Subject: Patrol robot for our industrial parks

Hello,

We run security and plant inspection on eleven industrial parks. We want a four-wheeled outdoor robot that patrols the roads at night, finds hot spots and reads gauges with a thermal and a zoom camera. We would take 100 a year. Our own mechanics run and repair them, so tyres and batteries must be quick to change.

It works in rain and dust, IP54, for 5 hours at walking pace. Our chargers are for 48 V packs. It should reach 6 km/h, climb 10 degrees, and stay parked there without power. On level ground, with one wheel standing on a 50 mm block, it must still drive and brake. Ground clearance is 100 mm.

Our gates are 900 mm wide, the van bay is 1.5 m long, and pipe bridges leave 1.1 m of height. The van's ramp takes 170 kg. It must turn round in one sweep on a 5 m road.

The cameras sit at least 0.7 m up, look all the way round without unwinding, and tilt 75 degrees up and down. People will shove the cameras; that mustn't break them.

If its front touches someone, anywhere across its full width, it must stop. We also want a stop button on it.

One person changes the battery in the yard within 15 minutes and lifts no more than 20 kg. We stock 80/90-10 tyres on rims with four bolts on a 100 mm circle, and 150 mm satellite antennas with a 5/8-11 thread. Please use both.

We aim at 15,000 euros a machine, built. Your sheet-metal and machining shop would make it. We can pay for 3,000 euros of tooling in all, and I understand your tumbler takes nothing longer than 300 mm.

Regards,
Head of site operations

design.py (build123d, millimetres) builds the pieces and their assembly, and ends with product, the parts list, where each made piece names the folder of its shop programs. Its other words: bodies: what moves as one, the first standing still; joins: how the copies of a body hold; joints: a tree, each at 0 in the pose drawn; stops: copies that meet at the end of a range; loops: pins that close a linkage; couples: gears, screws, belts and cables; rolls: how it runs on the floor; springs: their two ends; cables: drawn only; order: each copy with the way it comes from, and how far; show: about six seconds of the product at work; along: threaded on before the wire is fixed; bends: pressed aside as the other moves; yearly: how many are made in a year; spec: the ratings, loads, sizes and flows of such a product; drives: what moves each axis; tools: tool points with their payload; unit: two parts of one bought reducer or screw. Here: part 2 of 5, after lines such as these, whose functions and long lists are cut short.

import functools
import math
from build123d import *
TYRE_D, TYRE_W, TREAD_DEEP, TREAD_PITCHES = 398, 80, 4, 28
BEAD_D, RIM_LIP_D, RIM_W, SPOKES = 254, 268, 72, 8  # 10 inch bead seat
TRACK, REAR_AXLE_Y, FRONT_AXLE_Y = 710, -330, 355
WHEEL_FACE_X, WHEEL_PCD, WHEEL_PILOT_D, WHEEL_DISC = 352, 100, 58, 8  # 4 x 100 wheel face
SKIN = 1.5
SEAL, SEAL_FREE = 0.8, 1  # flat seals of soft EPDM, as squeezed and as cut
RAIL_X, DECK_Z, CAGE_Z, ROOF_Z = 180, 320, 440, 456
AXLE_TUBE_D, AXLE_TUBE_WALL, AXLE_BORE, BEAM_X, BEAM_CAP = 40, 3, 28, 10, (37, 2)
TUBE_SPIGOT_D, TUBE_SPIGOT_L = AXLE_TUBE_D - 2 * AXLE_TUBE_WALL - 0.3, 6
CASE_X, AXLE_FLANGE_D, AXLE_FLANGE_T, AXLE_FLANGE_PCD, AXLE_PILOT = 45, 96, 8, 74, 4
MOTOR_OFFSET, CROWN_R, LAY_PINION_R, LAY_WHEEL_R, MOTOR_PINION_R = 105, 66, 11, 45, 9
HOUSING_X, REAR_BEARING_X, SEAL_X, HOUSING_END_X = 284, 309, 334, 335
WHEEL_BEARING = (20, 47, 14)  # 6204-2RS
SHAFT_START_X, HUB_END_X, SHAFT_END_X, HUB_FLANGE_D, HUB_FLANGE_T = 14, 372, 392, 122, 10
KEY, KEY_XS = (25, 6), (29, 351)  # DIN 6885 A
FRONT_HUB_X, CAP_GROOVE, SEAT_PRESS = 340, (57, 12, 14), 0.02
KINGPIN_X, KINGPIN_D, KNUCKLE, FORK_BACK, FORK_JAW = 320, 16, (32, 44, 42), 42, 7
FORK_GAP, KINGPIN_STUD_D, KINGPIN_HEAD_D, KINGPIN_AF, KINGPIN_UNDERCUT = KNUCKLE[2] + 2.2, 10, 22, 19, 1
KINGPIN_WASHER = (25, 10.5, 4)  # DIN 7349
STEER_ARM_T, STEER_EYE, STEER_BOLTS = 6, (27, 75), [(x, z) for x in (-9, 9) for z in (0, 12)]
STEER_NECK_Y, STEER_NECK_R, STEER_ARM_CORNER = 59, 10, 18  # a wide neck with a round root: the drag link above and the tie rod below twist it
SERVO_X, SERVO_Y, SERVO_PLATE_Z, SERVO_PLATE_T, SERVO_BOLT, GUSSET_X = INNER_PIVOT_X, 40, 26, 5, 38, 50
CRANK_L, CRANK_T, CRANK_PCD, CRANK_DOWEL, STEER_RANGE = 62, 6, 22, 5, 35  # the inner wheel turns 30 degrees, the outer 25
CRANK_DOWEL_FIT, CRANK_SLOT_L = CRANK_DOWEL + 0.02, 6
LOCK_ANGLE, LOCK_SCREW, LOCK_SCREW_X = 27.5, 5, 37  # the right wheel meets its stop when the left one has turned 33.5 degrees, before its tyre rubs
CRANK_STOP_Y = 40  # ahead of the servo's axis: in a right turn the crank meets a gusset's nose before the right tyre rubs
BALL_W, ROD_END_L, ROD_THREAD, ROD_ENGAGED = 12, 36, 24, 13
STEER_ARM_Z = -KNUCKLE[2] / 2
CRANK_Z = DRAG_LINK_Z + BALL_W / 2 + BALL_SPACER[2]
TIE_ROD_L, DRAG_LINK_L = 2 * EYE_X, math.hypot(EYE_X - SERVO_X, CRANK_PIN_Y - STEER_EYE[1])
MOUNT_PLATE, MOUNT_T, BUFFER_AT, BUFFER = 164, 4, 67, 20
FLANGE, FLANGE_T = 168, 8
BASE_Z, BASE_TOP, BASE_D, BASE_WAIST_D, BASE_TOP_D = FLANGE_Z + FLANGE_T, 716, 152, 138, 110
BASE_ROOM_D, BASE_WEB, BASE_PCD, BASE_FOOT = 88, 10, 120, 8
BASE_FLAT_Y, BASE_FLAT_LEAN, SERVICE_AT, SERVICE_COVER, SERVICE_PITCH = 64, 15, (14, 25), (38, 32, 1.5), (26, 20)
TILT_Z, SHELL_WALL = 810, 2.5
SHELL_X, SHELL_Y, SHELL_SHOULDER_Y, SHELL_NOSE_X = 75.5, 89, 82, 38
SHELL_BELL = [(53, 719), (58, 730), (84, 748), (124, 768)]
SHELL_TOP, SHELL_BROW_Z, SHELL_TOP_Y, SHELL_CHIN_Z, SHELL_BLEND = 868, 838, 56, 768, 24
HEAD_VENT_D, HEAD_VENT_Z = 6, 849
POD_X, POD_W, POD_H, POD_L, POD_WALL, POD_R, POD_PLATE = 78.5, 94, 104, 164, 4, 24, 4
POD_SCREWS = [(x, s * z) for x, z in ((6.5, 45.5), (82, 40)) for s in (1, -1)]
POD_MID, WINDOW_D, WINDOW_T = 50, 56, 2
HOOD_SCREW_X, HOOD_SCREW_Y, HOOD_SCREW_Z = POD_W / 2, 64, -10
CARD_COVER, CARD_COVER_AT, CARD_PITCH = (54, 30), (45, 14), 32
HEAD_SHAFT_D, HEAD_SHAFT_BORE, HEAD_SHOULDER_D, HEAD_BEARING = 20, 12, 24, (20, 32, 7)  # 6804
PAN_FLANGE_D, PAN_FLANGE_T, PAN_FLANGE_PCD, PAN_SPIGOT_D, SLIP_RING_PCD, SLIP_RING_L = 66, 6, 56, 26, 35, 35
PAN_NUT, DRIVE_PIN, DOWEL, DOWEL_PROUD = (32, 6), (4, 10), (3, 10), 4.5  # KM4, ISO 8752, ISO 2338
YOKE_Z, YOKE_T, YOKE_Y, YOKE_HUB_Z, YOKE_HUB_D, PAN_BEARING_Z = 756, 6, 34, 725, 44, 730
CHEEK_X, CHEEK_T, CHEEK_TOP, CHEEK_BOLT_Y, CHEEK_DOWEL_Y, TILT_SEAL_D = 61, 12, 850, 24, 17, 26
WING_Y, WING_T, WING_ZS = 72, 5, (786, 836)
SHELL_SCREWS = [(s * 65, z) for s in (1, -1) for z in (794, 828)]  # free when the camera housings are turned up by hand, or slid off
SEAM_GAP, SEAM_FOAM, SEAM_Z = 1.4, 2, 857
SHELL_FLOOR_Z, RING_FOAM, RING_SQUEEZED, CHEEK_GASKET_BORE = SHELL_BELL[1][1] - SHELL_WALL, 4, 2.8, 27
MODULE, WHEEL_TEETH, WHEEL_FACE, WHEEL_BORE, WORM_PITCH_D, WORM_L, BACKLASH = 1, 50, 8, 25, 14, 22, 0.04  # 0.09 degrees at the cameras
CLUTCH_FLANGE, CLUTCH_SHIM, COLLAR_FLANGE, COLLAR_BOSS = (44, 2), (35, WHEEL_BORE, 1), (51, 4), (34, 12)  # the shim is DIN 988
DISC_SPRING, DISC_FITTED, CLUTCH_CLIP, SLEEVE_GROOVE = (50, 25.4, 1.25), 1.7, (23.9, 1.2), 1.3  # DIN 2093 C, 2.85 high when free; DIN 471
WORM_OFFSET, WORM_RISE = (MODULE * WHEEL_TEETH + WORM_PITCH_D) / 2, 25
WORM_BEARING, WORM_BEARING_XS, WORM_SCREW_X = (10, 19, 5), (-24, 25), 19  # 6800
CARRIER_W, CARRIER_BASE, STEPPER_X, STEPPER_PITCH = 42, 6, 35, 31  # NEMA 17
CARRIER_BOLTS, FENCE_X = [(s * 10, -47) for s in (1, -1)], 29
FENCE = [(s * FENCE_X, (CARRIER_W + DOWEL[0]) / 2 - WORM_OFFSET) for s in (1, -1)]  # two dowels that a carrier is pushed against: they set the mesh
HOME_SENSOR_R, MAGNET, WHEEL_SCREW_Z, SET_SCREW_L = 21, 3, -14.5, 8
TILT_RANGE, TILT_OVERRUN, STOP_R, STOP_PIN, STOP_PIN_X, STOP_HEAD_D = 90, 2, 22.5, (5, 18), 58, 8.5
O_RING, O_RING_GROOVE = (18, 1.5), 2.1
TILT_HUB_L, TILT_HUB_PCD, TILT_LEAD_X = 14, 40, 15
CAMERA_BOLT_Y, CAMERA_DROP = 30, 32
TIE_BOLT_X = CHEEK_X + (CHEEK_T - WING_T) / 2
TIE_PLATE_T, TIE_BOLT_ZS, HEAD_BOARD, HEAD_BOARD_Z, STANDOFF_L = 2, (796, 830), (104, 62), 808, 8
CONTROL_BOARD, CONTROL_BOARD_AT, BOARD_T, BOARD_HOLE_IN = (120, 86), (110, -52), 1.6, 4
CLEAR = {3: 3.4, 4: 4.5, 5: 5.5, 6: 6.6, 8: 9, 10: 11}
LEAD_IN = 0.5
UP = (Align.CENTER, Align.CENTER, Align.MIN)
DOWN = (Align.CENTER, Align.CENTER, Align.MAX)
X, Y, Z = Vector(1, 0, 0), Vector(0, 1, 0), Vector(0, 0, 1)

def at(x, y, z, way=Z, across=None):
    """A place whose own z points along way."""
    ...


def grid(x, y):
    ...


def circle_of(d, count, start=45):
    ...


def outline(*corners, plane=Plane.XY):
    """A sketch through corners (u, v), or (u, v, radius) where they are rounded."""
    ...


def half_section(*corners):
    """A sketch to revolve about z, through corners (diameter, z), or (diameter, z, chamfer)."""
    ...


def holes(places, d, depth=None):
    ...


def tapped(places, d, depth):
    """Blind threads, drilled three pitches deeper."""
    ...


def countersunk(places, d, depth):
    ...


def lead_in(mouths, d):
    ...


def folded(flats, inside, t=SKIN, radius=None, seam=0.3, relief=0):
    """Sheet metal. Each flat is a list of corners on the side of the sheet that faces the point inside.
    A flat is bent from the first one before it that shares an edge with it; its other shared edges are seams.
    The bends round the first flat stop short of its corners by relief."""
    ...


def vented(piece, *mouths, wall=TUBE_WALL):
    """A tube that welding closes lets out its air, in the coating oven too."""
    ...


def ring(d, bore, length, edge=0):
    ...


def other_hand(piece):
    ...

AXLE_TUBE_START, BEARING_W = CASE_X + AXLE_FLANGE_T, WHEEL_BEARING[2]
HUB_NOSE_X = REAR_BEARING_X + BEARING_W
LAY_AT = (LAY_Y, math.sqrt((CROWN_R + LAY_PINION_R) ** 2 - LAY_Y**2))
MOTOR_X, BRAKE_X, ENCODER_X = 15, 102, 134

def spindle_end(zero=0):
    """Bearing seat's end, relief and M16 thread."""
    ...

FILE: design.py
def make_half_shaft():
    d = WHEEL_BEARING[0]
    with BuildPart() as shaft:
        revolve(half_section((0, SHAFT_START_X), (d, SHAFT_START_X, 1), (d, CASE_X + 1), (25, CASE_X + 1), (25, REAR_BEARING_X), (d, REAR_BEARING_X), *spindle_end()), Axis.Z)
        with BuildSketch(Plane.YZ.offset(d / 2 - 3.5)):
            with Locations(*[(0, x) for x in KEY_XS]):
                SlotOverall(*KEY, rotation=90)
        extrude(amount=KEY[1], mode=Mode.SUBTRACT)
    return shaft.part


def make_key():
    with BuildPart() as key:
        with BuildSketch():
            SlotOverall(*KEY)
        extrude(amount=KEY[1])
    return key.part


def keyway(start, length):
    with Locations((WHEEL_BEARING[0] / 2 + 2.8, 0, start)):
        Box(8, KEY[1], length, align=(Align.MAX, Align.CENTER, Align.MIN), mode=Mode.SUBTRACT)


def cap_groove():
    d, near, far = CAP_GROOVE
    return [(WHEEL_PILOT_D, near), (d, near), (d, far), (WHEEL_PILOT_D, far)]


def hub_outside(back):
    """Flange and wheel pilot, about the wheel face."""
    end = HUB_END_X - WHEEL_FACE_X
    return [(back, -HUB_FLANGE_T), (HUB_FLANGE_D, -HUB_FLANGE_T, 1), (HUB_FLANGE_D, 0, 1), (WHEEL_PILOT_D, 0), *cap_groove(), (WHEEL_PILOT_D, end, 1)]


def make_rear_hub():
    nose, end, bore = HUB_NOSE_X - WHEEL_FACE_X, HUB_END_X - WHEEL_FACE_X, WHEEL_BEARING[0] + 0.03
    with BuildPart() as hub:
        revolve(half_section((bore, nose, 0.5), (28, nose), (30, nose + 2.5), *hub_outside(30), (bore, end, 0.5)), Axis.Z)
        keyway(nose, end - nose)
        holes(circle_of(WHEEL_PCD, 4), 10)
    return hub.part


def make_gear_case():
    def case(wall):
        with BuildSketch(Plane.YZ.offset(wall - CASE_X)) as sketch:
            for centre, r in (((0, 0), CROWN_R + 9), (LAY_AT, LAY_WHEEL_R + 8), ((MOTOR_OFFSET, 0), 52)):
                with Locations(centre):
                    Circle(r - wall)
        return sketch.sketch

    with BuildPart() as part:
        extrude(case(0), CASE_X + MOTOR_X)
        with Locations(at(0, 0, 0, X)):
            Cylinder(AXLE_FLANGE_D / 2, CASE_X, align=UP)
        extrude(case(6), CASE_X + MOTOR_X - 12, mode=Mode.SUBTRACT)
        with Locations(at(6 - CASE_X, 0, 0, X)):
            Cylinder(AXLE_FLANGE_D / 2, 10, align=UP)
        with Locations(at(0, 0, 0, X)):
            Cylinder(29, 2 * (CASE_X - 12), mode=Mode.SUBTRACT)
            Hole(15.05)
        for side in (1, -1):
            holes([at(side * CASE_X, 0, 0, X * side)], AXLE_TUBE_D + 0.1, AXLE_PILOT + 1)
            holes([at(side * CASE_X, y, z, X * side) for y, z in circle_of(AXLE_FLANGE_PCD, 4)], 8, 14)
        holes([at(MOTOR_X - 3, *LAY_AT, X)], 12.1, CASE_X + MOTOR_X - 6)
        holes([at(MOTOR_X, MOTOR_OFFSET, 0, X)], 20, 6)
        with Locations((-15, -20, CROWN_R + 4)):
            Cylinder(6, 14, align=UP)  # breather
    return part.part


def make_differential():
    with BuildPart() as cage:
        revolve(half_section((30.1, -27), (2 * CROWN_R - 0.4, -27), (2 * CROWN_R - 0.4, -11), (56, -11), (56, 27, 4), (30.1, 27), (30.1, 18), (44, 18), (44, -18), (30.1, -18)), Axis.Z)
        Cylinder(5, 46, rotation=(0, 90, 0))
        for side in (1, -1):
            with Locations(at(side * 22, 0, 0, X * -side)):
                Cone(11, 7, 5, align=UP)  # bevel planets
    return cage.part


def make_side_gear():
    bore = WHEEL_BEARING[0] + 0.03
    with BuildPart() as gear:
        revolve(half_section((0, 5.1), (16, 5.1), (16, 8), (30, 8), (41, 13), (41, 17.9), (30, 17.9), (30, CASE_X - 6), (bore, CASE_X - 6), (bore, SHAFT_START_X - 1), (0, SHAFT_START_X - 1)), Axis.Z)
        keyway(SHAFT_START_X, CASE_X)
    return gear.part


def make_layshaft():
    with BuildPart() as shaft:
        revolve(half_section((0, 3.1 - CASE_X), (12, 3.1 - CASE_X), (12, -28), (2 * LAY_PINION_R - 0.4, -28), (2 * LAY_PINION_R - 0.4, -7), (2 * LAY_WHEEL_R - 0.4, -7), (2 * LAY_WHEEL_R - 0.4, 7),
                             (12, 7), (12, MOTOR_X - 3.1), (0, MOTOR_X - 3.1)), Axis.Z)
    return shaft.part


def make_drive_stator():
    with BuildPart() as stator:
        revolve(half_section((15.1, MOTOR_X), (104, MOTOR_X), (104, MOTOR_X + 10), (98, MOTOR_X + 10), (98, BRAKE_X - 10), (102, BRAKE_X - 10), (102, BRAKE_X, 2), (15.1, BRAKE_X),
                             (15.1, BRAKE_X - 10), (57, BRAKE_X - 10), (57, MOTOR_X + 10), (15.1, MOTOR_X + 10)), Axis.Z)
        with Locations((0, 53, (MOTOR_X + BRAKE_X) / 2)):
            Box(36, 14, 64)  # terminal box
    return stator.part


def make_drive_rotor():
    with BuildPart() as rotor:
        revolve(half_section((0, -8), (2 * MOTOR_PINION_R - 0.4, -8), (2 * MOTOR_PINION_R - 0.4, 8), (15, 8), (15, MOTOR_X + 10.2), (28, MOTOR_X + 10.2), (28, MOTOR_X + 14), (56, MOTOR_X + 14),
                             (56, BRAKE_X - 14), (28, BRAKE_X - 14), (28, BRAKE_X - 10.2), (15, BRAKE_X - 10.2), (15, BRAKE_X + 0.2), (62, BRAKE_X + 0.2), (62, BRAKE_X + 6), (11, BRAKE_X + 6),  # brake disc
                             (11, ENCODER_X + 4), (0, ENCODER_X + 4)), Axis.Z)
    return rotor.part


def make_parking_brake():
    with BuildPart() as brake:
        revolve(half_section((66, BRAKE_X), (87, BRAKE_X), (87, ENCODER_X, 1.5), (24, ENCODER_X), (24, BRAKE_X + 6.2), (66, BRAKE_X + 6.2)), Axis.Z)
        with Locations((-54, 0, ENCODER_X - 12)):
            Box(26, 10, 4)  # hand release
    return brake.part


def make_drive_encoder():
    with BuildPart() as encoder:
        revolve(half_section((11.4, ENCODER_X), (50, ENCODER_X), (50, ENCODER_X + 12, 2), (0, ENCODER_X + 12), (0, ENCODER_X + 5), (11.4, ENCODER_X + 5)), Axis.Z)
    return encoder.part


# ---------------------------------------------------------------- Front arms and steering

# The front wheels rise and fall 72 apart, so that both rear wheels keep their grip, for drive and brake, with one wheel on a step of 60.
BEAM_L, FRONT_SPACER = KINGPIN_X - FORK_BACK - BEAM_X, HUB_END_X - FRONT_HUB_X - 2 * BEARING_W
FORK_H, KINGPIN_SEAT_D, LOCK_SCREW_Z = FORK_GAP + 2 * FORK_JAW, KINGPIN_D + 2, STEER_ARM_Z + STEER_ARM_T / 2
KINGPIN_THREAD = (-FORK_H - KINGPIN_WASHER[2] - 14, -FORK_H - 1)


def make_front_beam():
    return vented(ring(AXLE_TUBE_D, AXLE_TUBE_D - 2 * AXLE_TUBE_WALL, BEAM_L), at(0, -AXLE_TUBE_D / 2, RAIL_X - BEAM_X, -Y), wall=AXLE_TUBE_WALL)


def make_beam_cap():
    with BuildPart() as cap:
        Cylinder(BEAM_CAP[0] / 2, BEAM_CAP[1], align=UP)
    return cap.part


def make_kingpin_fork():
    half = KNUCKLE[1] / 2
    with BuildPart() as fork:
        extrude(outline((-FORK_BACK, -half), (-22, -half, 10), (15, -12, 11), (15, 12, 11), (-22, half, 10), (-FORK_BACK, half)), FORK_H / 2, both=True)
        extrude(outline((10 - FORK_BACK, -FORK_GAP / 2, 1), (20, -FORK_GAP / 2), (20, FORK_GAP / 2), (10 - FORK_BACK, FORK_GAP / 2, 1), plane=Plane.XZ), half, both=True, mode=Mode.SUBTRACT)
        holes([(0, 0)], KINGPIN_STUD_D + 0.02)
        holes([(0, 0, FORK_H / 2)], KINGPIN_D + 0.02, FORK_JAW)
        lead_in([(0, 0, FORK_H / 2)], KINGPIN_D + 0.02)
        with Locations(at(1 - FORK_BACK, 0, 0, -X)):
            add(pin(TUBE_SPIGOT_D, TUBE_SPIGOT_L + 1, LEAD_IN))  # centres it in the beam
        tapped([at(-LOCK_SCREW_X, s * half, LOCK_SCREW_Z, Y * s) for s in (1, -1)], LOCK_SCREW, 12)  # for either side of the robot
    return fork.part


def make_kingpin(stock=0):
    """The nut, at 30 N m, clamps the lower jaw alone against the shoulder; the head stands clear, so the fork isn't drawn onto the knuckle.
    The stud is plain right through the jaw: its thread ends inside the washer."""
    d, shoulder, stud = KINGPIN_D - 0.02 + 2 * stock, FORK_JAW - FORK_H, KINGPIN_STUD_D
    neck = shoulder - KINGPIN_UNDERCUT
    with BuildPart() as pin:
        revolve(half_section((0, 6), (KINGPIN_HEAD_D, 6, 0.8), (KINGPIN_HEAD_D, 1), (d, 1), (d, shoulder), (stud - 0.4, shoulder), (stud - 0.4, neck), (stud, neck),
                             (stud, KINGPIN_THREAD[0], 1), (0, KINGPIN_THREAD[0])), Axis.Z)
        with Locations(*[(0, s * (KINGPIN_AF / 2 + 2), 0) for s in (1, -1)]):
            Box(KINGPIN_HEAD_D, 4, 14, mode=Mode.SUBTRACT)  # spanner flats
    return pin.part


def make_knuckle():
    """z along the spindle, y along the kingpin, x forward."""
    long, deep, high = KNUCKLE
    seat = FRONT_HUB_X - KINGPIN_X
    with BuildPart() as knuckle:
        Box(deep, high, long)
        revolve(half_section((0, 0), (28, 0), (28, seat), (WHEEL_BEARING[0], seat), *spindle_end(KINGPIN_X)), Axis.Z)
        holes([at(0, 0, 0, Y)], KINGPIN_SEAT_D)
        lead_in([at(0, s * high / 2, 0, Y * s) for s in (1, -1)], KINGPIN_SEAT_D)
        tapped([at(deep / 2, v, u, X) for u, v in sorted({(u, s * v) for u, v in STEER_BOLTS for s in (1, -1)})], 6, 11)  # for either side of the robot
    return knuckle.part


def make_kingpin_bush():
    with BuildPart() as bush:
        revolve(half_section((KINGPIN_D + 0.05, -11), (KINGPIN_SEAT_D, -11, 0.5), (KINGPIN_SEAT_D, 0), (24, 0), (24, 1), (KINGPIN_D + 0.05, 1)), Axis.Z)
    return bush.part


def make_front_hub():
    back, end, seat = FRONT_HUB_X - WHEEL_FACE_X, HUB_END_X - WHEEL_FACE_X, WHEEL_BEARING[1] - SEAT_PRESS
    with BuildPart() as hub:
        revolve(half_section((seat, back, 0.5), (WHEEL_PILOT_D, back, 0.5), *hub_outside(WHEEL_PILOT_D), (seat, end, 0.5), (seat, end - BEARING_W), (41, end - BEARING_W), (41, back + BEARING_W),
                             (seat, back + BEARING_W)), Axis.Z)
        holes(circle_of(WHEEL_PCD, 4), 10)
    return hub.part


def centred_spacer(bore, nose, collar, length):
    """Its noses bear on two inner rings; its collar keeps it on the axis until the shaft comes."""
    with BuildPart() as spacer:
        revolve(half_section((bore, 0, LEAD_IN), (nose, 0), (nose, 0.7), (collar, 0.7), (collar, length - 0.7), (nose, length - 0.7), (nose, length), (bore, length, LEAD_IN)), Axis.Z)
    return spacer.part


def make_front_spacer():
    return centred_spacer(WHEEL_BEARING[0] + 0.2, 27, 40, FRONT_SPACER)


def make_right_steering_arm():
    t, (eye_x, eye_y) = STEER_ARM_T, STEER_EYE
    x, y, z = KNUCKLE[0] / 2, KNUCKLE[1] / 2 + t, STEER_ARM_Z + t
    leg = [(x, y, z), (-x, y, z), (-x, y, KNUCKLE[2] / 2), (x, y, KNUCKLE[2] / 2)]
    lock = math.radians(LOCK_ANGLE)
    ear = [(-u, (KNUCKLE[1] / 2 + LOCK_SCREW + u * math.sin(lock)) / math.cos(lock)) for u in (x, x + 11)]  # lies flat on the stop screw's head at full lock
    back, tip, root = ear[1][0], eye_y + 12, (x, STEER_NECK_Y)
    eye = [(back, tip - STEER_ARM_CORNER), (back + STEER_ARM_CORNER, tip), (eye_x + 5, tip), (eye_x + 12, eye_y + 5), (eye_x + 12, eye_y - 7)]
    arm = [(u, v, z) for u, v in ((x, y), (-x, y), *ear, *eye, root)]
    with BuildPart() as part:
        add(folded([arm, leg], (0, eye_y, 0), t, 1.5 * t))  # cold-forming plate S355MC, bent across the grain
        fillet(part.edges().filter_by(Axis.Z).sort_by_distance((*root, z))[0], STEER_NECK_R)
        holes([at(u, y, v, Y) for u, v in STEER_BOLTS], CLEAR[6], t)
        holes([STEER_EYE], 8.2)
    return part.part


def make_left_steering_arm():
    return other_hand(make_right_steering_arm())


def make_servo_plate():
    with BuildPart() as plate:
        with BuildSketch():
            RectangleRounded(2 * GUSSET_X + 20, 100, 8)
        extrude(amount=SERVO_PLATE_T)
        holes([(0, 0)], 60.3)
        holes(grid(SERVO_BOLT, SERVO_BOLT), 5)
    return plate.part


def make_servo_gusset():
    """Its nose is the crank's end stop."""
    nose, chin = SERVO_Y + CRANK_STOP_Y, CRANK_Z + 2
    with BuildPart() as gusset:
        extrude(outline((-27, SERVO_PLATE_Z, 12), (-27, -27, 26), (22, -27, 22), (SERVO_Y + 2, chin, 10), (nose, chin, 1), (nose, SERVO_PLATE_Z)), SERVO_PLATE_T)
        holes([(0, 0)], AXLE_TUBE_D + 0.4)
    return gusset.part


SERVO_REACH = SERVO_PLATE_Z + SERVO_PLATE_T - CRANK_Z - CRANK_T


def make_steering_servo():
    with BuildPart() as servo:
        with BuildSketch():
            RectangleRounded(96, 96, 10)
        extrude(amount=4)
        revolve(half_section((0, -9), (60, -9, 1), (60, 0), (92, 0), (92, 48, 3), (0, 48)), Axis.Z)
        holes([(0, 0, 4)], 34.1, 13)
        holes([(0, 0, 4)], 50, 6)
        holes(grid(SERVO_BOLT, SERVO_BOLT), CLEAR[5])
        with Locations(at(0, -45, 30, -Y)):
            Cylinder(8, 14, align=UP)  # M16 socket for supply and CAN
    return servo.part


def make_servo_output():
    with BuildPart() as output:
        revolve(half_section((0, 3.9), (49.8, 3.9), (49.8, -1.9), (34, -1.9), (34, -SERVO_REACH, 0.5), (10, -SERVO_REACH), (10, -SERVO_REACH - 4, 0.5), (0, -SERVO_REACH - 4)), Axis.Z)
        holes([at(x, y, -SERVO_REACH, -Z) for x, y in circle_of(CRANK_PCD, 4)], 5, 10)
        with Locations(*[(x, y, -SERVO_REACH) for x, y in circle_of(CRANK_PCD, 2, 0)]):
            Cylinder(CRANK_DOWEL / 2, CRANK_T - 0.5, align=DOWN)  # dowels
    return output.part


def make_crank():
    with BuildPart() as crank:
        extrude(outline((-18.5, -18.5, 18), (18.5, -18.5, 18), (18.5, 10, 20), (10, CRANK_L + 12, 10), (-10, CRANK_L + 12, 10), (-18.5, 10, 20)), CRANK_T)
        holes([(0, 0)], 10.2)
        holes(circle_of(CRANK_PCD, 4), CLEAR[5])
        holes([(-CRANK_PCD / 2, 0)], CRANK_DOWEL_FIT)
        with BuildSketch():  # the second dowel's slot: its flanks carry the torque, its length takes up the scatter of the dowels' distance
            with Locations((CRANK_PCD / 2, 0)):
                SlotOverall(CRANK_SLOT_L, CRANK_DOWEL_FIT)
        extrude(amount=CRANK_T, mode=Mode.SUBTRACT)
        holes([(0, CRANK_L)], 8.2)
    return crank.part


def link_rod(centres):
    """Between two female rod ends; z runs from the first ball's centre."""
    a, b = ROD_END_L - ROD_ENGAGED, centres - ROD_END_L + ROD_ENGAGED
    end = lambda tip, way: [(8, tip, 0.8), (8, tip + way * (ROD_THREAD - 3)), (6.2, tip + way * (ROD_THREAD - 3)), (6.2, tip + way * ROD_THREAD), (12, tip + way * ROD_THREAD, 0.5)]
    with BuildPart() as rod:
        revolve(half_section((0, a), *end(a, 1), *end(b, -1)[::-1], (0, b)), Axis.Z)
    return rod.part


def make_tie_rod():
    return link_rod(TIE_ROD_L)


def make_drag_link():
    return link_rod(DRAG_LINK_L)


def make_rod_end():
    """Female, M8: the shank points along z, the ball's bore along y."""
    with BuildPart() as body:
        Cylinder(11, 9, rotation=(90, 0, 0))
        with Locations((0, 0, ROD_END_L)):
            Cylinder(6.25, ROD_END_L - 9.5, align=DOWN)
        with BuildSketch(Plane.XY.offset(ROD_END_L)):
            RegularPolygon(7, 6, major_radius=False)
        extrude(amount=-5)
        holes([(0, 0, ROD_END_L)], 8, 16)
        Sphere(7.97, rotation=(90, 0, 0), mode=Mode.SUBTRACT)
    return body.part


def make_rod_end_ball():
    with BuildPart() as ball:
        Sphere(7.94)
        Box(16, 16, BALL_W, mode=Mode.INTERSECT)
        Hole(4)
    return ball.part


# ---------------------------------------------------------------- Wheels: z runs outward from the tyre's middle

DISC_Z = WHEEL_FACE_X - TRACK / 2


def make_tyre():
    r, w, bead, lip, inner = TYRE_D / 2, TYRE_W / 2, BEAD_D / 2, RIM_LIP_D / 2, RIM_W / 2 - 4
    base, step = r - TREAD_DEEP, 360 / TREAD_PITCHES
    crown = [(r - 24, w - 2), (base - 11, 33), (base - 4.5, 23), (base, 8)]
    with BuildPart() as carcass:
        with BuildSketch(Plane.XZ):
            with BuildLine():
                Polyline((lip, -inner), (bead, -inner), (bead, inner), (lip, inner))
                Polyline(*crown, *[(u, -v) for u, v in crown[::-1]])
                for s in (1, -1):
                    ThreePointArc((lip, s * inner), (r - 42, s * w), (r - 24, s * (w - 2)))
            make_face()
        revolve(axis=Axis.Z)
        revolve(outline((bead, 9 - inner), (r - 40, 9 - w, 20), (r - 15, -18, 18), (r - 15, 18, 18), (r - 40, w - 9, 20), (bead, inner - 9), plane=Plane.XZ), Axis.Z, mode=Mode.SUBTRACT)
    half = base * math.radians(step) / 2 - 1
    hexagon_at = lambda v: outline((-half, v), (7 - half, v - 6.5), (half - 7, v - 6.5), (half, v), (half - 7, v + 6.5), (7 - half, v + 6.5), plane=Plane.YZ.offset(r - 20))
    with BuildPart() as tread:
        revolve(outline((base - 8, -24), (r - 4.5, -24), (r, -7, 40), (r, 7, 40), (r - 4.5, 24), (base - 8, 24), plane=Plane.XZ), Axis.Z)
    rows = [(tread.part & Solid.extrude(hexagon_at(v).face(), X * 30), 1, shift) for v, shift in ((0, 0), (15.5, 0.5), (-15.5, 0.5))]
    for s in (1, -1):
        lug = outline((base - 9, s * 25), (r - 5, s * 25), (r - 13, s * 38, 5), (r - 23, s * (w - 0.5)), (r - 23, s * 34), plane=Plane.XZ)
        rows.append((Solid.revolve(lug.face(), step * 0.38, Axis.Z), 2, 0.06))
    with BuildPart() as tyre:
        add(carcass.part)
        add([block.rotate(Axis.Z, (k / count + shift) * step + 2) for block, count, shift in rows for k in range(count * TREAD_PITCHES)], clean=False)
    return tyre.part


def make_rim():
    w, face = RIM_W / 2, DISC_Z + WHEEL_DISC
    with BuildPart() as rim:
        revolve(half_section((WHEEL_PILOT_D + 0.1, DISC_Z), (126, DISC_Z), (134, 7), (236, 9), (236, 19), (134, 15), (126, face), (WHEEL_PILOT_D + 0.1, face)), Axis.Z)
        with BuildSketch():
            with PolarLocations(0, SPOKES, 180 / SPOKES):
                add(outline((68, -17, 5), (113, -38, 5), (121, 0), (113, 38, 5), (68, 17, 5)))
        extrude(amount=w, both=True, mode=Mode.SUBTRACT)
        revolve(half_section((RIM_LIP_D, w, 1.5), (RIM_LIP_D, w - 4), (BEAD_D, w - 4), (BEAD_D, 18), (240, 12), (240, -12), (BEAD_D, -18), (BEAD_D, 4 - w), (RIM_LIP_D, 4 - w), (RIM_LIP_D, -w, 1.5),
                             (246, -w, 2), (244, -20), (231, -14), (231, 20), (242, 25), (246, w, 2)), Axis.Z)
        holes(circle_of(WHEEL_PCD, 4), CLEAR[10])
        with Locations(at(0, 118, 22, Vector(0, -1, 0.6).normalized())):
            Cylinder(4, 20, align=UP)  # valve
    return rim.part


def make_hub_cap():
    start, end = DISC_Z + WHEEL_DISC, SHAFT_END_X + 3 - TRACK / 2
    d, near, far = CAP_GROOVE[0], DISC_Z + CAP_GROOVE[1], DISC_Z + CAP_GROOVE[2]
    with BuildPart() as cap:
        revolve(half_section((WHEEL_PILOT_D, start), (WHEEL_PILOT_D + 5, start), (WHEEL_PILOT_D + 3, end - 14), (46, end, 3), (0, end), (0, end - 2), (42, end - 2), (WHEEL_PILOT_D, end - 16),
                             (WHEEL_PILOT_D, far - 0.05), (d + 0.1, far - 0.05), (WHEEL_PILOT_D, near + 0.05)), Axis.Z)
    return cap.part


# ---------------------------------------------------------------- Camera head: about the pan axis, at its height above the ground

BASE_FLAT = Location(Plane((0, -BASE_FLAT_Y, BASE_Z), X, (0, -math.cos(math.radians(BASE_FLAT_LEAN)), math.sin(math.radians(BASE_FLAT_LEAN)))))
SERVICE = BASE_FLAT * Pos(*SERVICE_AT)
SERVICE_SCREWS = grid(SERVICE_PITCH[0] / 2, SERVICE_PITCH[1] / 2)
PAN_DRIVE = at(0, 0, YOKE_Z + WORM_RISE, Z, Y)  # z along the wheel's axis, x toward the motor
TILT_DRIVE = at(WORM_RISE - CHEEK_X, 0, TILT_Z, X, Y)
CHEEK_BOLTS, CHEEK_DOWELS = (grid(CHEEK_X + CHEEK_T / 2, y) for y in (CHEEK_BOLT_Y, CHEEK_DOWEL_Y))
DOWEL_TIGHT, DOWEL_FREE = DOWEL[0] - 0.02, DOWEL[0] + 0.02
CLUTCH_TOP, COLLAR_Z = WHEEL_FACE / 2 + CLUTCH_FLANGE[1], -WHEEL_FACE / 2 - CLUTCH_SHIM[2] - DISC_FITTED
MAGNET_Z, CLIP_Z = COLLAR_Z - COLLAR_FLANGE[1], COLLAR_Z - COLLAR_BOSS[1]
PAN_NUT_Z, PAN_SCREW_Z = YOKE_Z + WORM_RISE + CLUTCH_TOP, YOKE_Z + WORM_RISE + WHEEL_SCREW_Z
TILT_SHAFT_X = POD_X + POD_WALL + TILT_HUB_L + 1.5
TILT_SCREW_X = POD_X + POD_WALL + TILT_HUB_L - 4
PIN_SLOT_L = TILT_SHAFT_X - TILT_SCREW_X
TILT_SEATS = (-TILT_SCREW_X, WORM_RISE - CHEEK_X + WHEEL_SCREW_Z, TILT_SCREW_X)
SHAFT_FLAT, O_RING_X = HEAD_SHAFT_D / 2 - 0.8, POD_X + POD_WALL / 2
STOP_ANGLE = math.radians(TILT_RANGE + TILT_OVERRUN) + math.asin((STOP_PIN[0] + STOP_HEAD_D) / 2 / STOP_R)
TILT_STOPS = [(s * STOP_R * math.sin(STOP_ANGLE), STOP_R * math.cos(STOP_ANGLE)) for s in (1, -1)]


def make_head_flange():
    with BuildPart() as flange:
        with BuildSketch():
            RectangleRounded(FLANGE, FLANGE, 18)
        extrude(amount=FLANGE_T)
        holes(grid(BUFFER_AT, BUFFER_AT), CLEAR[6])
        holes([(0, 0)], 60)
        countersunk([at(x, y, 0, -Z) for x, y in circle_of(BASE_PCD, 4)], 5, FLANGE_T)
    return flange.part


def make_head_base():
    web = BASE_TOP - BASE_WEB
    with BuildPart() as base:
        with BuildSketch(Plane.XZ):
            with BuildLine():
                ThreePointArc((BASE_D / 2, BASE_Z + BASE_FOOT), (BASE_WAIST_D / 2, (BASE_Z + BASE_FOOT + BASE_TOP) / 2), (BASE_TOP_D / 2, BASE_TOP))
                Polyline((BASE_TOP_D / 2, BASE_TOP), (PAN_SPIGOT_D / 2 + 0.5, BASE_TOP), (PAN_SPIGOT_D / 2, BASE_TOP - 0.5), (PAN_SPIGOT_D / 2, web), (BASE_ROOM_D / 2, web), (BASE_ROOM_D / 2, BASE_Z), (BASE_D / 2, BASE_Z),
                         (BASE_D / 2, BASE_Z + BASE_FOOT))
            make_face()
        revolve(axis=Axis.Z)
        split(bisect_by=Plane(BASE_FLAT), keep=Keep.BOTTOM)
        holes([SERVICE], 14, 20)  # service opening
        tapped([SERVICE * Pos(x, y) for x, y in SERVICE_SCREWS], 3, 5.5)
        tapped([at(x, y, BASE_Z, -Z) for x, y in circle_of(BASE_PCD, 4)], 5, 10)
        holes([(x, y, BASE_TOP) for x, y in circle_of(PAN_FLANGE_PCD, 4)], CLEAR[4], BASE_WEB)
        holes([(x, y, BASE_TOP) for x, y in circle_of(SLIP_RING_PCD, 3, 90)], 4, BASE_WEB)
    return base.part


def cover(size, radius, t, screws, opening=0):
    with BuildPart() as part:
        with BuildSketch():
            RectangleRounded(*size[:2], radius)
        extrude(amount=t)
        holes(screws, CLEAR[3])
        if opening:
            holes([(0, 0)], opening)
    return part.part


def make_service_cover():
    return cover(SERVICE_COVER, 4, SERVICE_COVER[2], SERVICE_SCREWS)


def make_service_gasket():
    return cover(SERVICE_COVER, 4, SEAL_FREE, SERVICE_SCREWS, 20)


def shaft_flats(*heights):
    """Seats for set screws, on the -x side."""
    with Locations(*[(-SHAFT_FLAT, 0, z) for z in heights]):
        Box(2, 12, 6, align=(Align.MAX, Align.CENTER, Align.CENTER), mode=Mode.SUBTRACT)


def make_pan_shaft():  # stands still, bedded in sealant; a nut on its M20 x 1 end clamps the clutch sleeve and both bearings
    top, flange = PAN_NUT_Z + PAN_NUT[1], BASE_TOP + PAN_FLANGE_T
    with BuildPart() as shaft:
        revolve(half_section((HEAD_SHAFT_BORE, BASE_TOP - 6, 0.5), (PAN_SPIGOT_D - 0.03, BASE_TOP - 6, 0.5), (PAN_SPIGOT_D - 0.03, BASE_TOP), (PAN_FLANGE_D, BASE_TOP, 0.3), (PAN_FLANGE_D, flange, 0.3),
                             (HEAD_SHOULDER_D, flange), (HEAD_SHOULDER_D, PAN_BEARING_Z, 0.5), (HEAD_SHAFT_D, PAN_BEARING_Z), (HEAD_SHAFT_D, top, 0.5), (HEAD_SHAFT_BORE, top, 1)), Axis.Z)
        holes([(x, y, flange) for x, y in circle_of(PAN_FLANGE_PCD, 4)], 4)
        shaft_flats(PAN_SCREW_Z)
        with BuildSketch(Plane.YZ):
            with Locations((0, PAN_SCREW_Z)):
                SlotOverall(DRIVE_PIN[0] + 2, DRIVE_PIN[0], rotation=90)  # the drive pin is the wheel's key
        extrude(amount=HEAD_SHAFT_D, mode=Mode.SUBTRACT)
    return shaft.part


def make_pan_spacer():  # 0.03 short, so that the nut takes the play out of the bearings
    return centred_spacer(HEAD_SHAFT_D + 0.2, 23.5, 27.2, YOKE_Z - PAN_BEARING_Z - 2 * HEAD_BEARING[2] - 0.03)

def make_tilt_shaft():  # z across the head
    end, wheel = TILT_SHAFT_X, WORM_RISE - CHEEK_X + CLUTCH_TOP
    with BuildPart() as shaft:
        revolve(half_section((HEAD_SHAFT_BORE, -end), (HEAD_SHAFT_D, -end, 0.8), (HEAD_SHAFT_D, wheel), (HEAD_SHOULDER_D, wheel, 0.3), (HEAD_SHOULDER_D, CHEEK_X, 0.3), (HEAD_SHAFT_D, CHEEK_X),
                             (HEAD_SHAFT_D, end, 0.8), (HEAD_SHAFT_BORE, end)), Axis.Z)
        shaft_flats(*TILT_SEATS)
        holes([at(0, 0, TILT_SEATS[1], -X)], DRIVE_PIN[0], HEAD_SHAFT_D)
        with BuildSketch(Plane.YZ):
            with Locations((0, end), (0, -end)):
                SlotCenterToCenter(2 * PIN_SLOT_L, DRIVE_PIN[0], rotation=90)  # open to the ends: with its set screw undone a housing slides off, pin and all
        extrude(amount=HEAD_SHAFT_D, mode=Mode.SUBTRACT)
        with BuildSketch(Plane.XZ):
            with Locations((0, TILT_LEAD_X)):
                SlotOverall(36, 9, rotation=90)  # the camera leads go in here, from above
        extrude(amount=-HEAD_SHOULDER_D, mode=Mode.SUBTRACT)
        holes([at(0, HEAD_SHOULDER_D / 2, STOP_PIN_X, Y)], STOP_PIN[0] - 0.03, HEAD_SHOULDER_D / 2)
        with Locations(*[(0, 0, s * O_RING_X - O_RING_GROOVE / 2) for s in (1, -1)]):
            add(ring(HEAD_SHAFT_D, O_RING[0], O_RING_GROOVE), mode=Mode.SUBTRACT)
    return shaft.part


def drive_holes(drive):
    """Where a worm carrier's screws, its dowels and a home sensor stand."""
    face = drive * Pos(0, 0, -WORM_RISE)
    return [face * Pos(x, y) for x, y in CARRIER_BOLTS], [face * Pos(x, y) for x, y in FENCE], face * Pos(0, HOME_SENSOR_R)


def make_yoke_deck():
    seat, carrier, fence, sensor = HEAD_BEARING[1] - SEAT_PRESS, *drive_holes(PAN_DRIVE)
    with BuildPart() as deck:
        with BuildSketch(Plane.XY.offset(YOKE_Z)):
            RectangleRounded(2 * (CHEEK_X + CHEEK_T), 2 * YOKE_Y, 4)
        extrude(amount=-YOKE_T)
        with Locations((0, 0, YOKE_HUB_Z)):
            Cylinder(YOKE_HUB_D / 2, YOKE_Z - YOKE_HUB_Z, align=UP)
        holes([(0, 0, YOKE_Z)], 28)
        holes([(0, 0, YOKE_Z)], seat, HEAD_BEARING[2])
        holes([at(0, 0, YOKE_HUB_Z, -Z)], seat, PAN_BEARING_Z + HEAD_BEARING[2] - YOKE_HUB_Z)
        countersunk([at(x, y, YOKE_Z - YOKE_T, -Z) for x, y in CHEEK_BOLTS], 4, YOKE_T)
        lead_in([at(0, 0, YOKE_Z), at(0, 0, YOKE_HUB_Z, -Z)], seat)
        holes(carrier, 4, YOKE_T)
        holes(fence, DOWEL_TIGHT, YOKE_T)
        holes([(x, y, YOKE_Z) for x, y in CHEEK_DOWELS], DOWEL_FREE, YOKE_T)
        tapped([sensor], 3, 3.5)
    return deck.part


def make_yoke_cheek():  # about the tilt axis, z inward from its outer face
    low, top = YOKE_Z - TILT_Z, CHEEK_TOP - TILT_Z
    with BuildPart() as cheek:
        extrude(outline((-YOKE_Y, low), (YOKE_Y, low), (YOKE_Y, top, 6), (-YOKE_Y, top, 6)), CHEEK_T)
        extrude(outline(*[(s * WING_Y, WING_ZS[k] - TILT_Z, 6) for s, k in ((1, 0), (1, 1), (-1, 1), (-1, 0))]), WING_T)  # for the shells
        fillet([edge for edge in cheek.edges().filter_by(Axis.Z) if abs(abs(edge.center().X) - YOKE_Y) < 0.01 and edge.length < WING_T + 0.01], 7)
        holes([(0, 0)], TILT_SEAL_D)
        holes([(0, 0, CHEEK_T)], HEAD_BEARING[1] - SEAT_PRESS, HEAD_BEARING[2])
        lead_in([at(0, 0, 0, -Z)], TILT_SEAL_D)
        lead_in([(0, 0, CHEEK_T)], HEAD_BEARING[1] - SEAT_PRESS)
        holes(FENCE, DOWEL_TIGHT)
        holes([at(s * CHEEK_DOWEL_Y, low, CHEEK_T / 2, -Y) for s in (1, -1)], DOWEL_TIGHT, DOWEL[1] - DOWEL_PROUD + 2)
        holes(CARRIER_BOLTS + [(y, z - TILT_Z) for y, z in SHELL_SCREWS], 4)
        tapped([(0, HOME_SENSOR_R, CHEEK_T)], 3, 4)
        tapped([(u, v, CHEEK_T) for u, v in TILT_STOPS], 5, 7.2)
        tapped([at(s * CHEEK_BOLT_Y, low, CHEEK_T / 2, -Y) for s in (1, -1)], 4, 10)
        tapped([at(s * YOKE_Y, z - TILT_Z, CHEEK_X + CHEEK_T - TIE_BOLT_X, X * s) for z in TIE_BOLT_ZS for s in (1, -1)], 3, 5)
    return cheek.part


def board_holes(size):
    return grid(size[0] / 2 - BOARD_HOLE_IN, size[1] / 2 - BOARD_HOLE_IN)


def make_tie_plate():  # ties the cheeks and carries the head board
    with BuildPart() as plate:
        with BuildSketch():
            RectangleRounded(2 * (CHEEK_X + CHEEK_T - WING_T) - 0.6, HEAD_BOARD[1] + 10, 4)
            SlotOverall(60, 24, mode=Mode.SUBTRACT)
        extrude(amount=TIE_PLATE_T)
        holes([(s * TIE_BOLT_X, z - HEAD_BOARD_Z) for s in (1, -1) for z in TIE_BOLT_ZS], CLEAR[3])
        holes(board_holes(HEAD_BOARD), 4.2)
    return plate.part


def flank_angle(radius, z, side):
    """How far from the middle of a tooth gap the worm's thread reaches, at this radius and height, while the wheel rolls past it."""
    def reach(turn):
        toward = WORM_OFFSET - radius * math.cos(turn)
        thread = WORM_LEAD / 4 + BACKLASH / 2 - (math.hypot(toward, z) - WORM_PITCH_D / 2) * math.tan(math.radians(20))
        return turn + (thread + side * MODULE / 2 * math.atan2(z, toward) - radius * math.sin(turn)) / (MODULE * WHEEL_TEETH / 2)

    return side * math.degrees(max(reach(math.radians(k / 2)) for k in range(-60, 31)))


def worm_wheel_outline(z):
    """The teeth at height z: roots and tips follow the worm round."""
    root, tip = (WORM_OFFSET - math.sqrt((WORM_PITCH_D / 2 + deep * MODULE) ** 2 - z**2) for deep in (1.25, -1))
    radii, step, edges = (root, (root + tip) / 2, tip), 360 / WHEEL_TEETH, []
    flanks = [[Vector(r, 0, z).rotate(Axis.Z, flank_angle(r, z, side) - side * step / 2) for r in radii[::side]] for side in (1, -1)]
    for k in range(WHEEL_TEETH):
        rise, fall = ([p.rotate(Axis.Z, k * step) for p in flank] for flank in flanks)
        edges += [Edge.make_three_point_arc(*rise), Edge.make_line(rise[-1], fall[0]), Edge.make_three_point_arc(*fall), Edge.make_line(fall[-1], rise[0].rotate(Axis.Z, step))]
    return Wire(edges)


def make_worm_wheel():  # throated, so that it touches the worm along lines
    with BuildPart() as wheel:
        add(Solid.make_loft([worm_wheel_outline(k * WHEEL_FACE / 4) for k in range(-2, 3)]))
        Cylinder(MODULE * (WHEEL_TEETH + 3) / 2, 2 * WHEEL_FACE, mode=Mode.INTERSECT)
        holes([(0, 0)], WHEEL_BORE)
    return wheel.part


# Each wheel turns its shaft by friction alone: a disc spring holds it against the sleeve's flange with 1550 N, and it slips at about 7 N m, before a push harms its teeth.
# Sleeve and collar are pinned to the shaft, so the home mark in the collar stays true
def make_clutch_sleeve():
    bore, seat, face, groove = HEAD_SHAFT_D + 0.02, WHEEL_BORE - 0.03, WHEEL_FACE / 2, CLIP_Z - CLUTCH_CLIP[1]
    with BuildPart() as sleeve:
        revolve(half_section((bore, CLUTCH_TOP, LEAD_IN), (CLUTCH_FLANGE[0], CLUTCH_TOP, 0.3), (CLUTCH_FLANGE[0], face), (WHEEL_BORE - 0.4, face), (WHEEL_BORE - 0.4, face - SLEEVE_GROOVE),
                             (seat, face - SLEEVE_GROOVE), (seat, groove + SLEEVE_GROOVE), (CLUTCH_CLIP[0], groove + SLEEVE_GROOVE), (CLUTCH_CLIP[0], groove), (seat, groove),
                             (seat, 2 - WORM_RISE), (23.5, -WORM_RISE), (bore, -WORM_RISE, LEAD_IN)), Axis.Z)
        holes([at(0, 0, WHEEL_SCREW_Z, X)], CLEAR[4], 20)
        holes([at(0, 0, WHEEL_SCREW_Z, -X)], DRIVE_PIN[0], 20)
    return sleeve.part


def make_clutch_collar():
    with BuildPart() as collar:
        revolve(half_section((WHEEL_BORE, COLLAR_Z, LEAD_IN), (COLLAR_FLANGE[0], COLLAR_Z), (COLLAR_FLANGE[0], MAGNET_Z, 0.5), (COLLAR_BOSS[0], MAGNET_Z), (COLLAR_BOSS[0], CLIP_Z, 0.5), (WHEEL_BORE, CLIP_Z)), Axis.Z)
        for way, d in ((X, 4), (-X, DRIVE_PIN[0])):  # set screw and drive pin
            holes([at(0, 0, WHEEL_SCREW_Z, way)], d, 20)
        holes([(0, HOME_SENSOR_R)], MAGNET + 0.1)  # home mark
    return collar.part


def make_disc_spring():
    """As fitted."""
    d, bore, t = DISC_SPRING
    with BuildPart() as spring:
        revolve(half_section((d, 0), (d, t), (bore, DISC_FITTED), (bore, DISC_FITTED - t)), Axis.Z)
    return spring.part


def make_clutch_circlip():
    groove, t = CLUTCH_CLIP
    with BuildPart() as clip:
        add(ring(groove + 6, groove, t))
        with Locations((groove / 2, 0, 0)):
            Box(10, 4, 4, mode=Mode.SUBTRACT)
    return clip.part


WORM_ENDS = (WORM_BEARING_XS[0], WORM_BEARING_XS[1] + WORM_BEARING[2])
WORM_TIP_D, WORM_ROOT_D, WORM_LEAD = WORM_PITCH_D + 2 * MODULE, WORM_PITCH_D - 2.5 * MODULE, math.pi * MODULE
WORM_GROOVE = WORM_LEAD / 2 - 2.5 * MODULE * math.tan(math.radians(20))  # width at the root


def worm_blank(stock=0):
    (start, end), half, seat, neck = WORM_ENDS, WORM_L / 2, WORM_BEARING[0] + 2 * stock, WORM_ROOT_D - 0.1
    shoulders = (start + WORM_BEARING[2], WORM_BEARING_XS[1])
    with BuildPart() as blank:
        revolve(half_section((0, start), (seat, start, 0.4), (seat, shoulders[0]), (neck, shoulders[0]), (neck, -half), (WORM_TIP_D, -half), (WORM_TIP_D, half), (neck, half), (neck, shoulders[1]),
                             (seat, shoulders[1]), (seat, end, 0.4), (0, end)), Axis.Z)
        holes([(0, 0, end)], 5.02, end - STEPPER_X + 26)
    return blank.part


def make_worm():  # single start, right hand, hardened and polished; the mesh is packed with polyglycol worm gear grease
    flank = lambda r: WORM_GROOVE / 2 + (r - WORM_ROOT_D / 2) * math.tan(math.radians(20))
    root, tip = WORM_ROOT_D / 2, WORM_TIP_D / 2 + 0.2
    with BuildPart() as turn:
        sweep(outline((root, -flank(root)), (tip, -flank(tip)), (tip, flank(tip)), (root, flank(root)), plane=Plane.XZ), Edge.make_helix(WORM_LEAD, WORM_LEAD, root), is_frenet=True)
    with BuildPart() as worm:
        add(worm_blank())
        for k in range(-5, 4):
            add(turn.part.moved(Pos(0, 0, (k + 0.5) * WORM_LEAD)), mode=Mode.SUBTRACT)
        holes([at(0, 0, WORM_SCREW_X, X)], 3, 10)
    return worm.part


def make_worm_carrier():  # about the worm's axis, which runs along x
    far, near, half = WORM_BEARING_XS[0] + WORM_BEARING[2], WORM_BEARING_XS[1], CARRIER_W / 2
    low = (Align.MIN, Align.CENTER, Align.MIN)
    with BuildPart() as carrier:
        for start, end, w, top in ((-FENCE_X - 2, STEPPER_X, CARRIER_W, CARRIER_BASE - WORM_RISE), (far - 8, far, 25, 12.5), (near, STEPPER_X, CARRIER_W, half)):
            with Locations((start, 0, -WORM_RISE)):
                Box(end - start, w, top + WORM_RISE, align=low)
        motor = at(STEPPER_X, 0, 0, X)
        holes([motor], 16, STEPPER_X - far + 8)
        holes([motor], WORM_BEARING[1], STEPPER_X - WORM_BEARING_XS[0])
        holes([motor], 22.1, 2)
        lead_in([motor], 22.1)
        lead_in([motor * Pos(0, 0, -2)], WORM_BEARING[1])  # the near bearing enters first, and guides the far one
        holes([motor * Pos(u, v) for u, v in grid(STEPPER_PITCH / 2, STEPPER_PITCH / 2)], CLEAR[3], STEPPER_X - near)
        holes([(x, y + WORM_OFFSET) for x, y in CARRIER_BOLTS], CLEAR[4])
        holes([(0, WORM_OFFSET)], COLLAR_BOSS[0] + 3)  # room for the clutch
    return carrier.part


def make_worm_spacer():  # faced to suit, so that the worm has no end play
    return ring(WORM_BEARING[1] - 0.1, 16, STEPPER_X - 2 - WORM_ENDS[1])


def make_tilt_hub():
    with BuildPart() as hub:
        revolve(half_section((HEAD_SHAFT_D + 0.02, 0, 0.5), (50, 0, 0.3), (50, 6, 0.3), (32, 6), (32, TILT_HUB_L, 0.5), (HEAD_SHAFT_D + 0.02, TILT_HUB_L, 0.5)), Axis.Z)
        holes(circle_of(TILT_HUB_PCD, 4), 4)
        for way, d in ((X, 4), (-X, DRIVE_PIN[0])):  # set screw and drive pin
            holes([at(0, 0, TILT_SCREW_X - POD_X - POD_WALL, way)], d, 20)
    return hub.part


def shell_body(inset):
    x, y, shoulder, slant = SHELL_X - inset, SHELL_Y - inset, SHELL_SHOULDER_Y - inset, inset * 0.4
    plan = [(x, shoulder, 8 - inset), (SHELL_NOSE_X, y, 60), (-SHELL_NOSE_X, y, 60), (-x, shoulder, 8 - inset)]
    top, brow = SHELL_TOP - inset, SHELL_BROW_Z - slant
    out, blend = y + 0.5, SHELL_BLEND - inset
    side = [(out, 700), (out, brow, blend), (SHELL_TOP_Y - slant, top, 12), (slant - SHELL_TOP_Y, top, 12), (-out, brow, blend), (-out, SHELL_CHIN_Z + slant + 1, blend), (inset * 1.3 - 56, 728), (inset * 1.3 - 56, 700)]
    bell = [(r - inset * k, z) for (r, z), k in zip(SHELL_BELL, (1, 1.4, 2, 2.3))]
    with BuildPart() as body:
        extrude(outline(*plan, *[(-u, -v, r) for u, v, r in plan], plane=Plane.XY.offset(700)), 200)
        extrude(outline(*side, plane=Plane.YZ), 100, both=True, mode=Mode.INTERSECT)
        revolve(outline((0, bell[0][1] - bool(inset)), (bell[0][0], bell[0][1] - bool(inset)), *bell[1:], (bell[-1][0], 900), (0, 900), plane=Plane.XZ), Axis.Z, mode=Mode.INTERSECT)
        for sx, sy in grid(1, 1):  # the brow's corners are bevelled
            split(bisect_by=Plane(Vector(sx * SHELL_NOSE_X, sy * SHELL_TOP_Y, SHELL_TOP) - Vector(sx * 0.25, sy * 0.55, 0.8) * (inset - 1), z_dir=(sx * 0.25, sy * 0.55, 0.8)), keep=Keep.BOTTOM)
    return body.part


# The shells close on a foam ring round the yoke's hub and one on each cheek; three flat gaskets in the seam run from ring to ring
FLOOR_HOLE_D, SHAFT_HOLE_D = YOKE_HUB_D + 2 * RING_SQUEEZED, CHEEK_GASKET_BORE + 2 * RING_SQUEEZED
BROW_SLOPE = (SHELL_Y + 0.5 - SHELL_TOP_Y) / (SHELL_TOP - SHELL_BROW_Z)
HEAD_VENT = at(0, -SHELL_TOP_Y - (SHELL_TOP - HEAD_VENT_Z) * BROW_SLOPE, HEAD_VENT_Z, Vector(0, -1, BROW_SLOPE).normalized())


def roof_seam(more=0):
    """Up both side walls and under the roof; it reaches so much more into the shaft's holes."""
    x, end, leg = SHELL_X - SHELL_WALL, TILT_Z + SHAFT_HOLE_D / 2 - more, CHEEK_TOP + 0.5
    half = [(x, SHELL_TOP - SHELL_WALL), (x, SEAM_Z), (SHELL_X, SEAM_Z), (SHELL_X, end), (x, end), (x, leg), (CHEEK_X + 3, leg), (CHEEK_X + 3, SEAM_Z)]
    return outline(*half, *[(-u, v) for u, v in half[::-1]], plane=Plane.XZ)


def chin_seam(side=1, more=0):
    """Along the floor, up the bell and up one side wall."""
    x, end, start, knee, z = SHELL_X - SHELL_WALL, TILT_Z - SHAFT_HOLE_D / 2 + more, FLOOR_HOLE_D / 2 - more, SHELL_BELL[0][0] - 1, SHELL_FLOOR_Z
    deck = YOKE_Z - YOKE_T
    return outline(*[(side * u, v) for u, v in ((start, z), (knee, z), (SHELL_X, deck - 5), (SHELL_X, end), (x, end), (x, deck - 1), (knee - 1, z + 5), (start, z + 5))], plane=Plane.XZ)


def make_seam_gasket():
    with BuildPart() as gasket:
        extrude(roof_seam(), SEAM_FOAM / 2, both=True)
    return gasket.part


def make_chin_gasket():
    with BuildPart() as gasket:
        extrude(chin_seam(), SEAM_FOAM / 2, both=True)
    return gasket.part


def make_hub_gasket():
    return ring(YOKE_HUB_D + 2 * RING_FOAM, YOKE_HUB_D, RING_FOAM)


def make_cheek_gasket():
    return ring(CHEEK_GASKET_BORE + 2 * RING_FOAM, CHEEK_GASKET_BORE, RING_FOAM)


def shell(side):
    seams = [roof_seam(1), chin_seam(1, 1), chin_seam(-1, 1)]
    with BuildPart() as room:
        add(shell_body(SHELL_WALL))
        with Locations((0, 0, SHELL_FLOOR_Z)):
            Box(2 * SHELL_X, 2 * SHELL_Y, SHELL_WALL, align=UP, mode=Mode.SUBTRACT)  # the floor; the bell under it is a drip skirt
    with BuildPart() as half:
        add(shell_body(0))
        add(room.part, mode=Mode.SUBTRACT)
        for seam in seams:
            extrude(seam, SEAM_GAP / 2 + SHELL_WALL, both=True)  # ribs that squeeze the gaskets
            extrude(seam, SEAM_GAP / 2, both=True, mode=Mode.SUBTRACT)
        holes([(0, 0, YOKE_Z)], FLOOR_HOLE_D, YOKE_Z - BASE_TOP)
        holes([at(0, 0, TILT_Z, X)], SHAFT_HOLE_D)
        holes([at(0, y, z, X) for y, z in SHELL_SCREWS], CLEAR[4])
        holes([HEAD_VENT * Pos(0, 0, 1)], HEAD_VENT_D + 0.3, SHELL_WALL + 2)
        split(bisect_by=Plane((0, side * 0.1, 0), z_dir=(0, side, 0)))
    return half.part


def make_front_shell():
    return shell(1)


def make_rear_shell():
    return shell(-1)


HOOD_SIDE_SCREWS = [at(POD_W, HOOD_SCREW_Z, s * HOOD_SCREW_Y, X) for s in (1, -1)]
HOOD_TOP_SCREWS = [at(HOOD_SCREW_X, POD_H / 2, s * HOOD_SCREW_Y, Y) for s in (1, -1)]


def pod_outline(inset=0, plane=Plane.XY):
    """The section of a camera housing: x outward from its inner face, y up from the tilt axis."""
    a, b, h = inset, POD_W - inset, POD_H / 2 - inset
    return outline((a, -h, 5), (b, -h, POD_R - inset), (b, h, POD_R - inset), (a, h, 5), plane=plane)


def pod_section():
    with BuildSketch() as room:
        add(pod_outline(POD_WALL))
        with Locations(*POD_SCREWS):
            Circle(5.5, mode=Mode.SUBTRACT)  # screw ribs
        with Locations((POD_MID, -CAMERA_DROP)):
            Rectangle(16, 30, align=(Align.CENTER, Align.MAX), mode=Mode.SUBTRACT)  # camera rail
        with Locations((POD_W - POD_WALL, HOOD_SCREW_Z)):
            Rectangle(4, 10, mode=Mode.SUBTRACT)  # ribs for the hood's screws
        with Locations((HOOD_SCREW_X, POD_H / 2 - POD_WALL)):
            Rectangle(10, 4, mode=Mode.SUBTRACT)
        offset(amount=-1)
        offset(amount=1)
    with BuildSketch() as section:
        add(pod_outline())
        add(room.sketch, mode=Mode.SUBTRACT)
    return section.sketch


def make_camera_housing():
    """z along the line of sight."""
    with BuildPart() as pod:
        extrude(pod_section(), POD_L / 2, both=True)
        tapped([at(x, y, s * POD_L / 2, Z * s) for x, y in POD_SCREWS for s in (1, -1)], 3, 9)
        holes([at(0, 0, 0, -X)], HEAD_SHAFT_D + 0.5, POD_WALL)
        lead_in([at(0, 0, 0, -X)], HEAD_SHAFT_D + 0.5)  # for the O-ring
        countersunk([at(0, u, v, -X) for u, v in circle_of(TILT_HUB_PCD, 4)], 4, POD_WALL)
        holes([at(POD_MID, -POD_H / 2, s * CAMERA_BOLT_Y, -Y) for s in (1, -1)], CLEAR[4], POD_H / 2 - CAMERA_DROP)
        holes(HOOD_SIDE_SCREWS + HOOD_TOP_SCREWS, 3, POD_WALL + 2)
    return pod.part


def make_plate_gasket():
    with BuildPart() as gasket:
        extrude(pod_section(), SEAL_FREE)
        holes(POD_SCREWS, CLEAR[3])
    return gasket.part


def pod_plate():
    with BuildPart() as plate:
        extrude(pod_outline(), POD_PLATE)
        holes(POD_SCREWS, CLEAR[3])
    return plate.part


def make_rear_plate():
    return pod_plate()


CARD_SCREWS = [(s * CARD_PITCH / 2, 0) for s in (1, -1)]


def make_card_plate():
    with BuildPart() as plate:
        add(pod_plate())
        holes([(CARD_COVER_AT[0] + u, CARD_COVER_AT[1]) for u, _ in CARD_SCREWS], 3)
        holes([CARD_COVER_AT], 18)  # way to the memory card
    return plate.part


def make_card_cover():
    return cover(CARD_COVER, 12, SKIN, CARD_SCREWS)
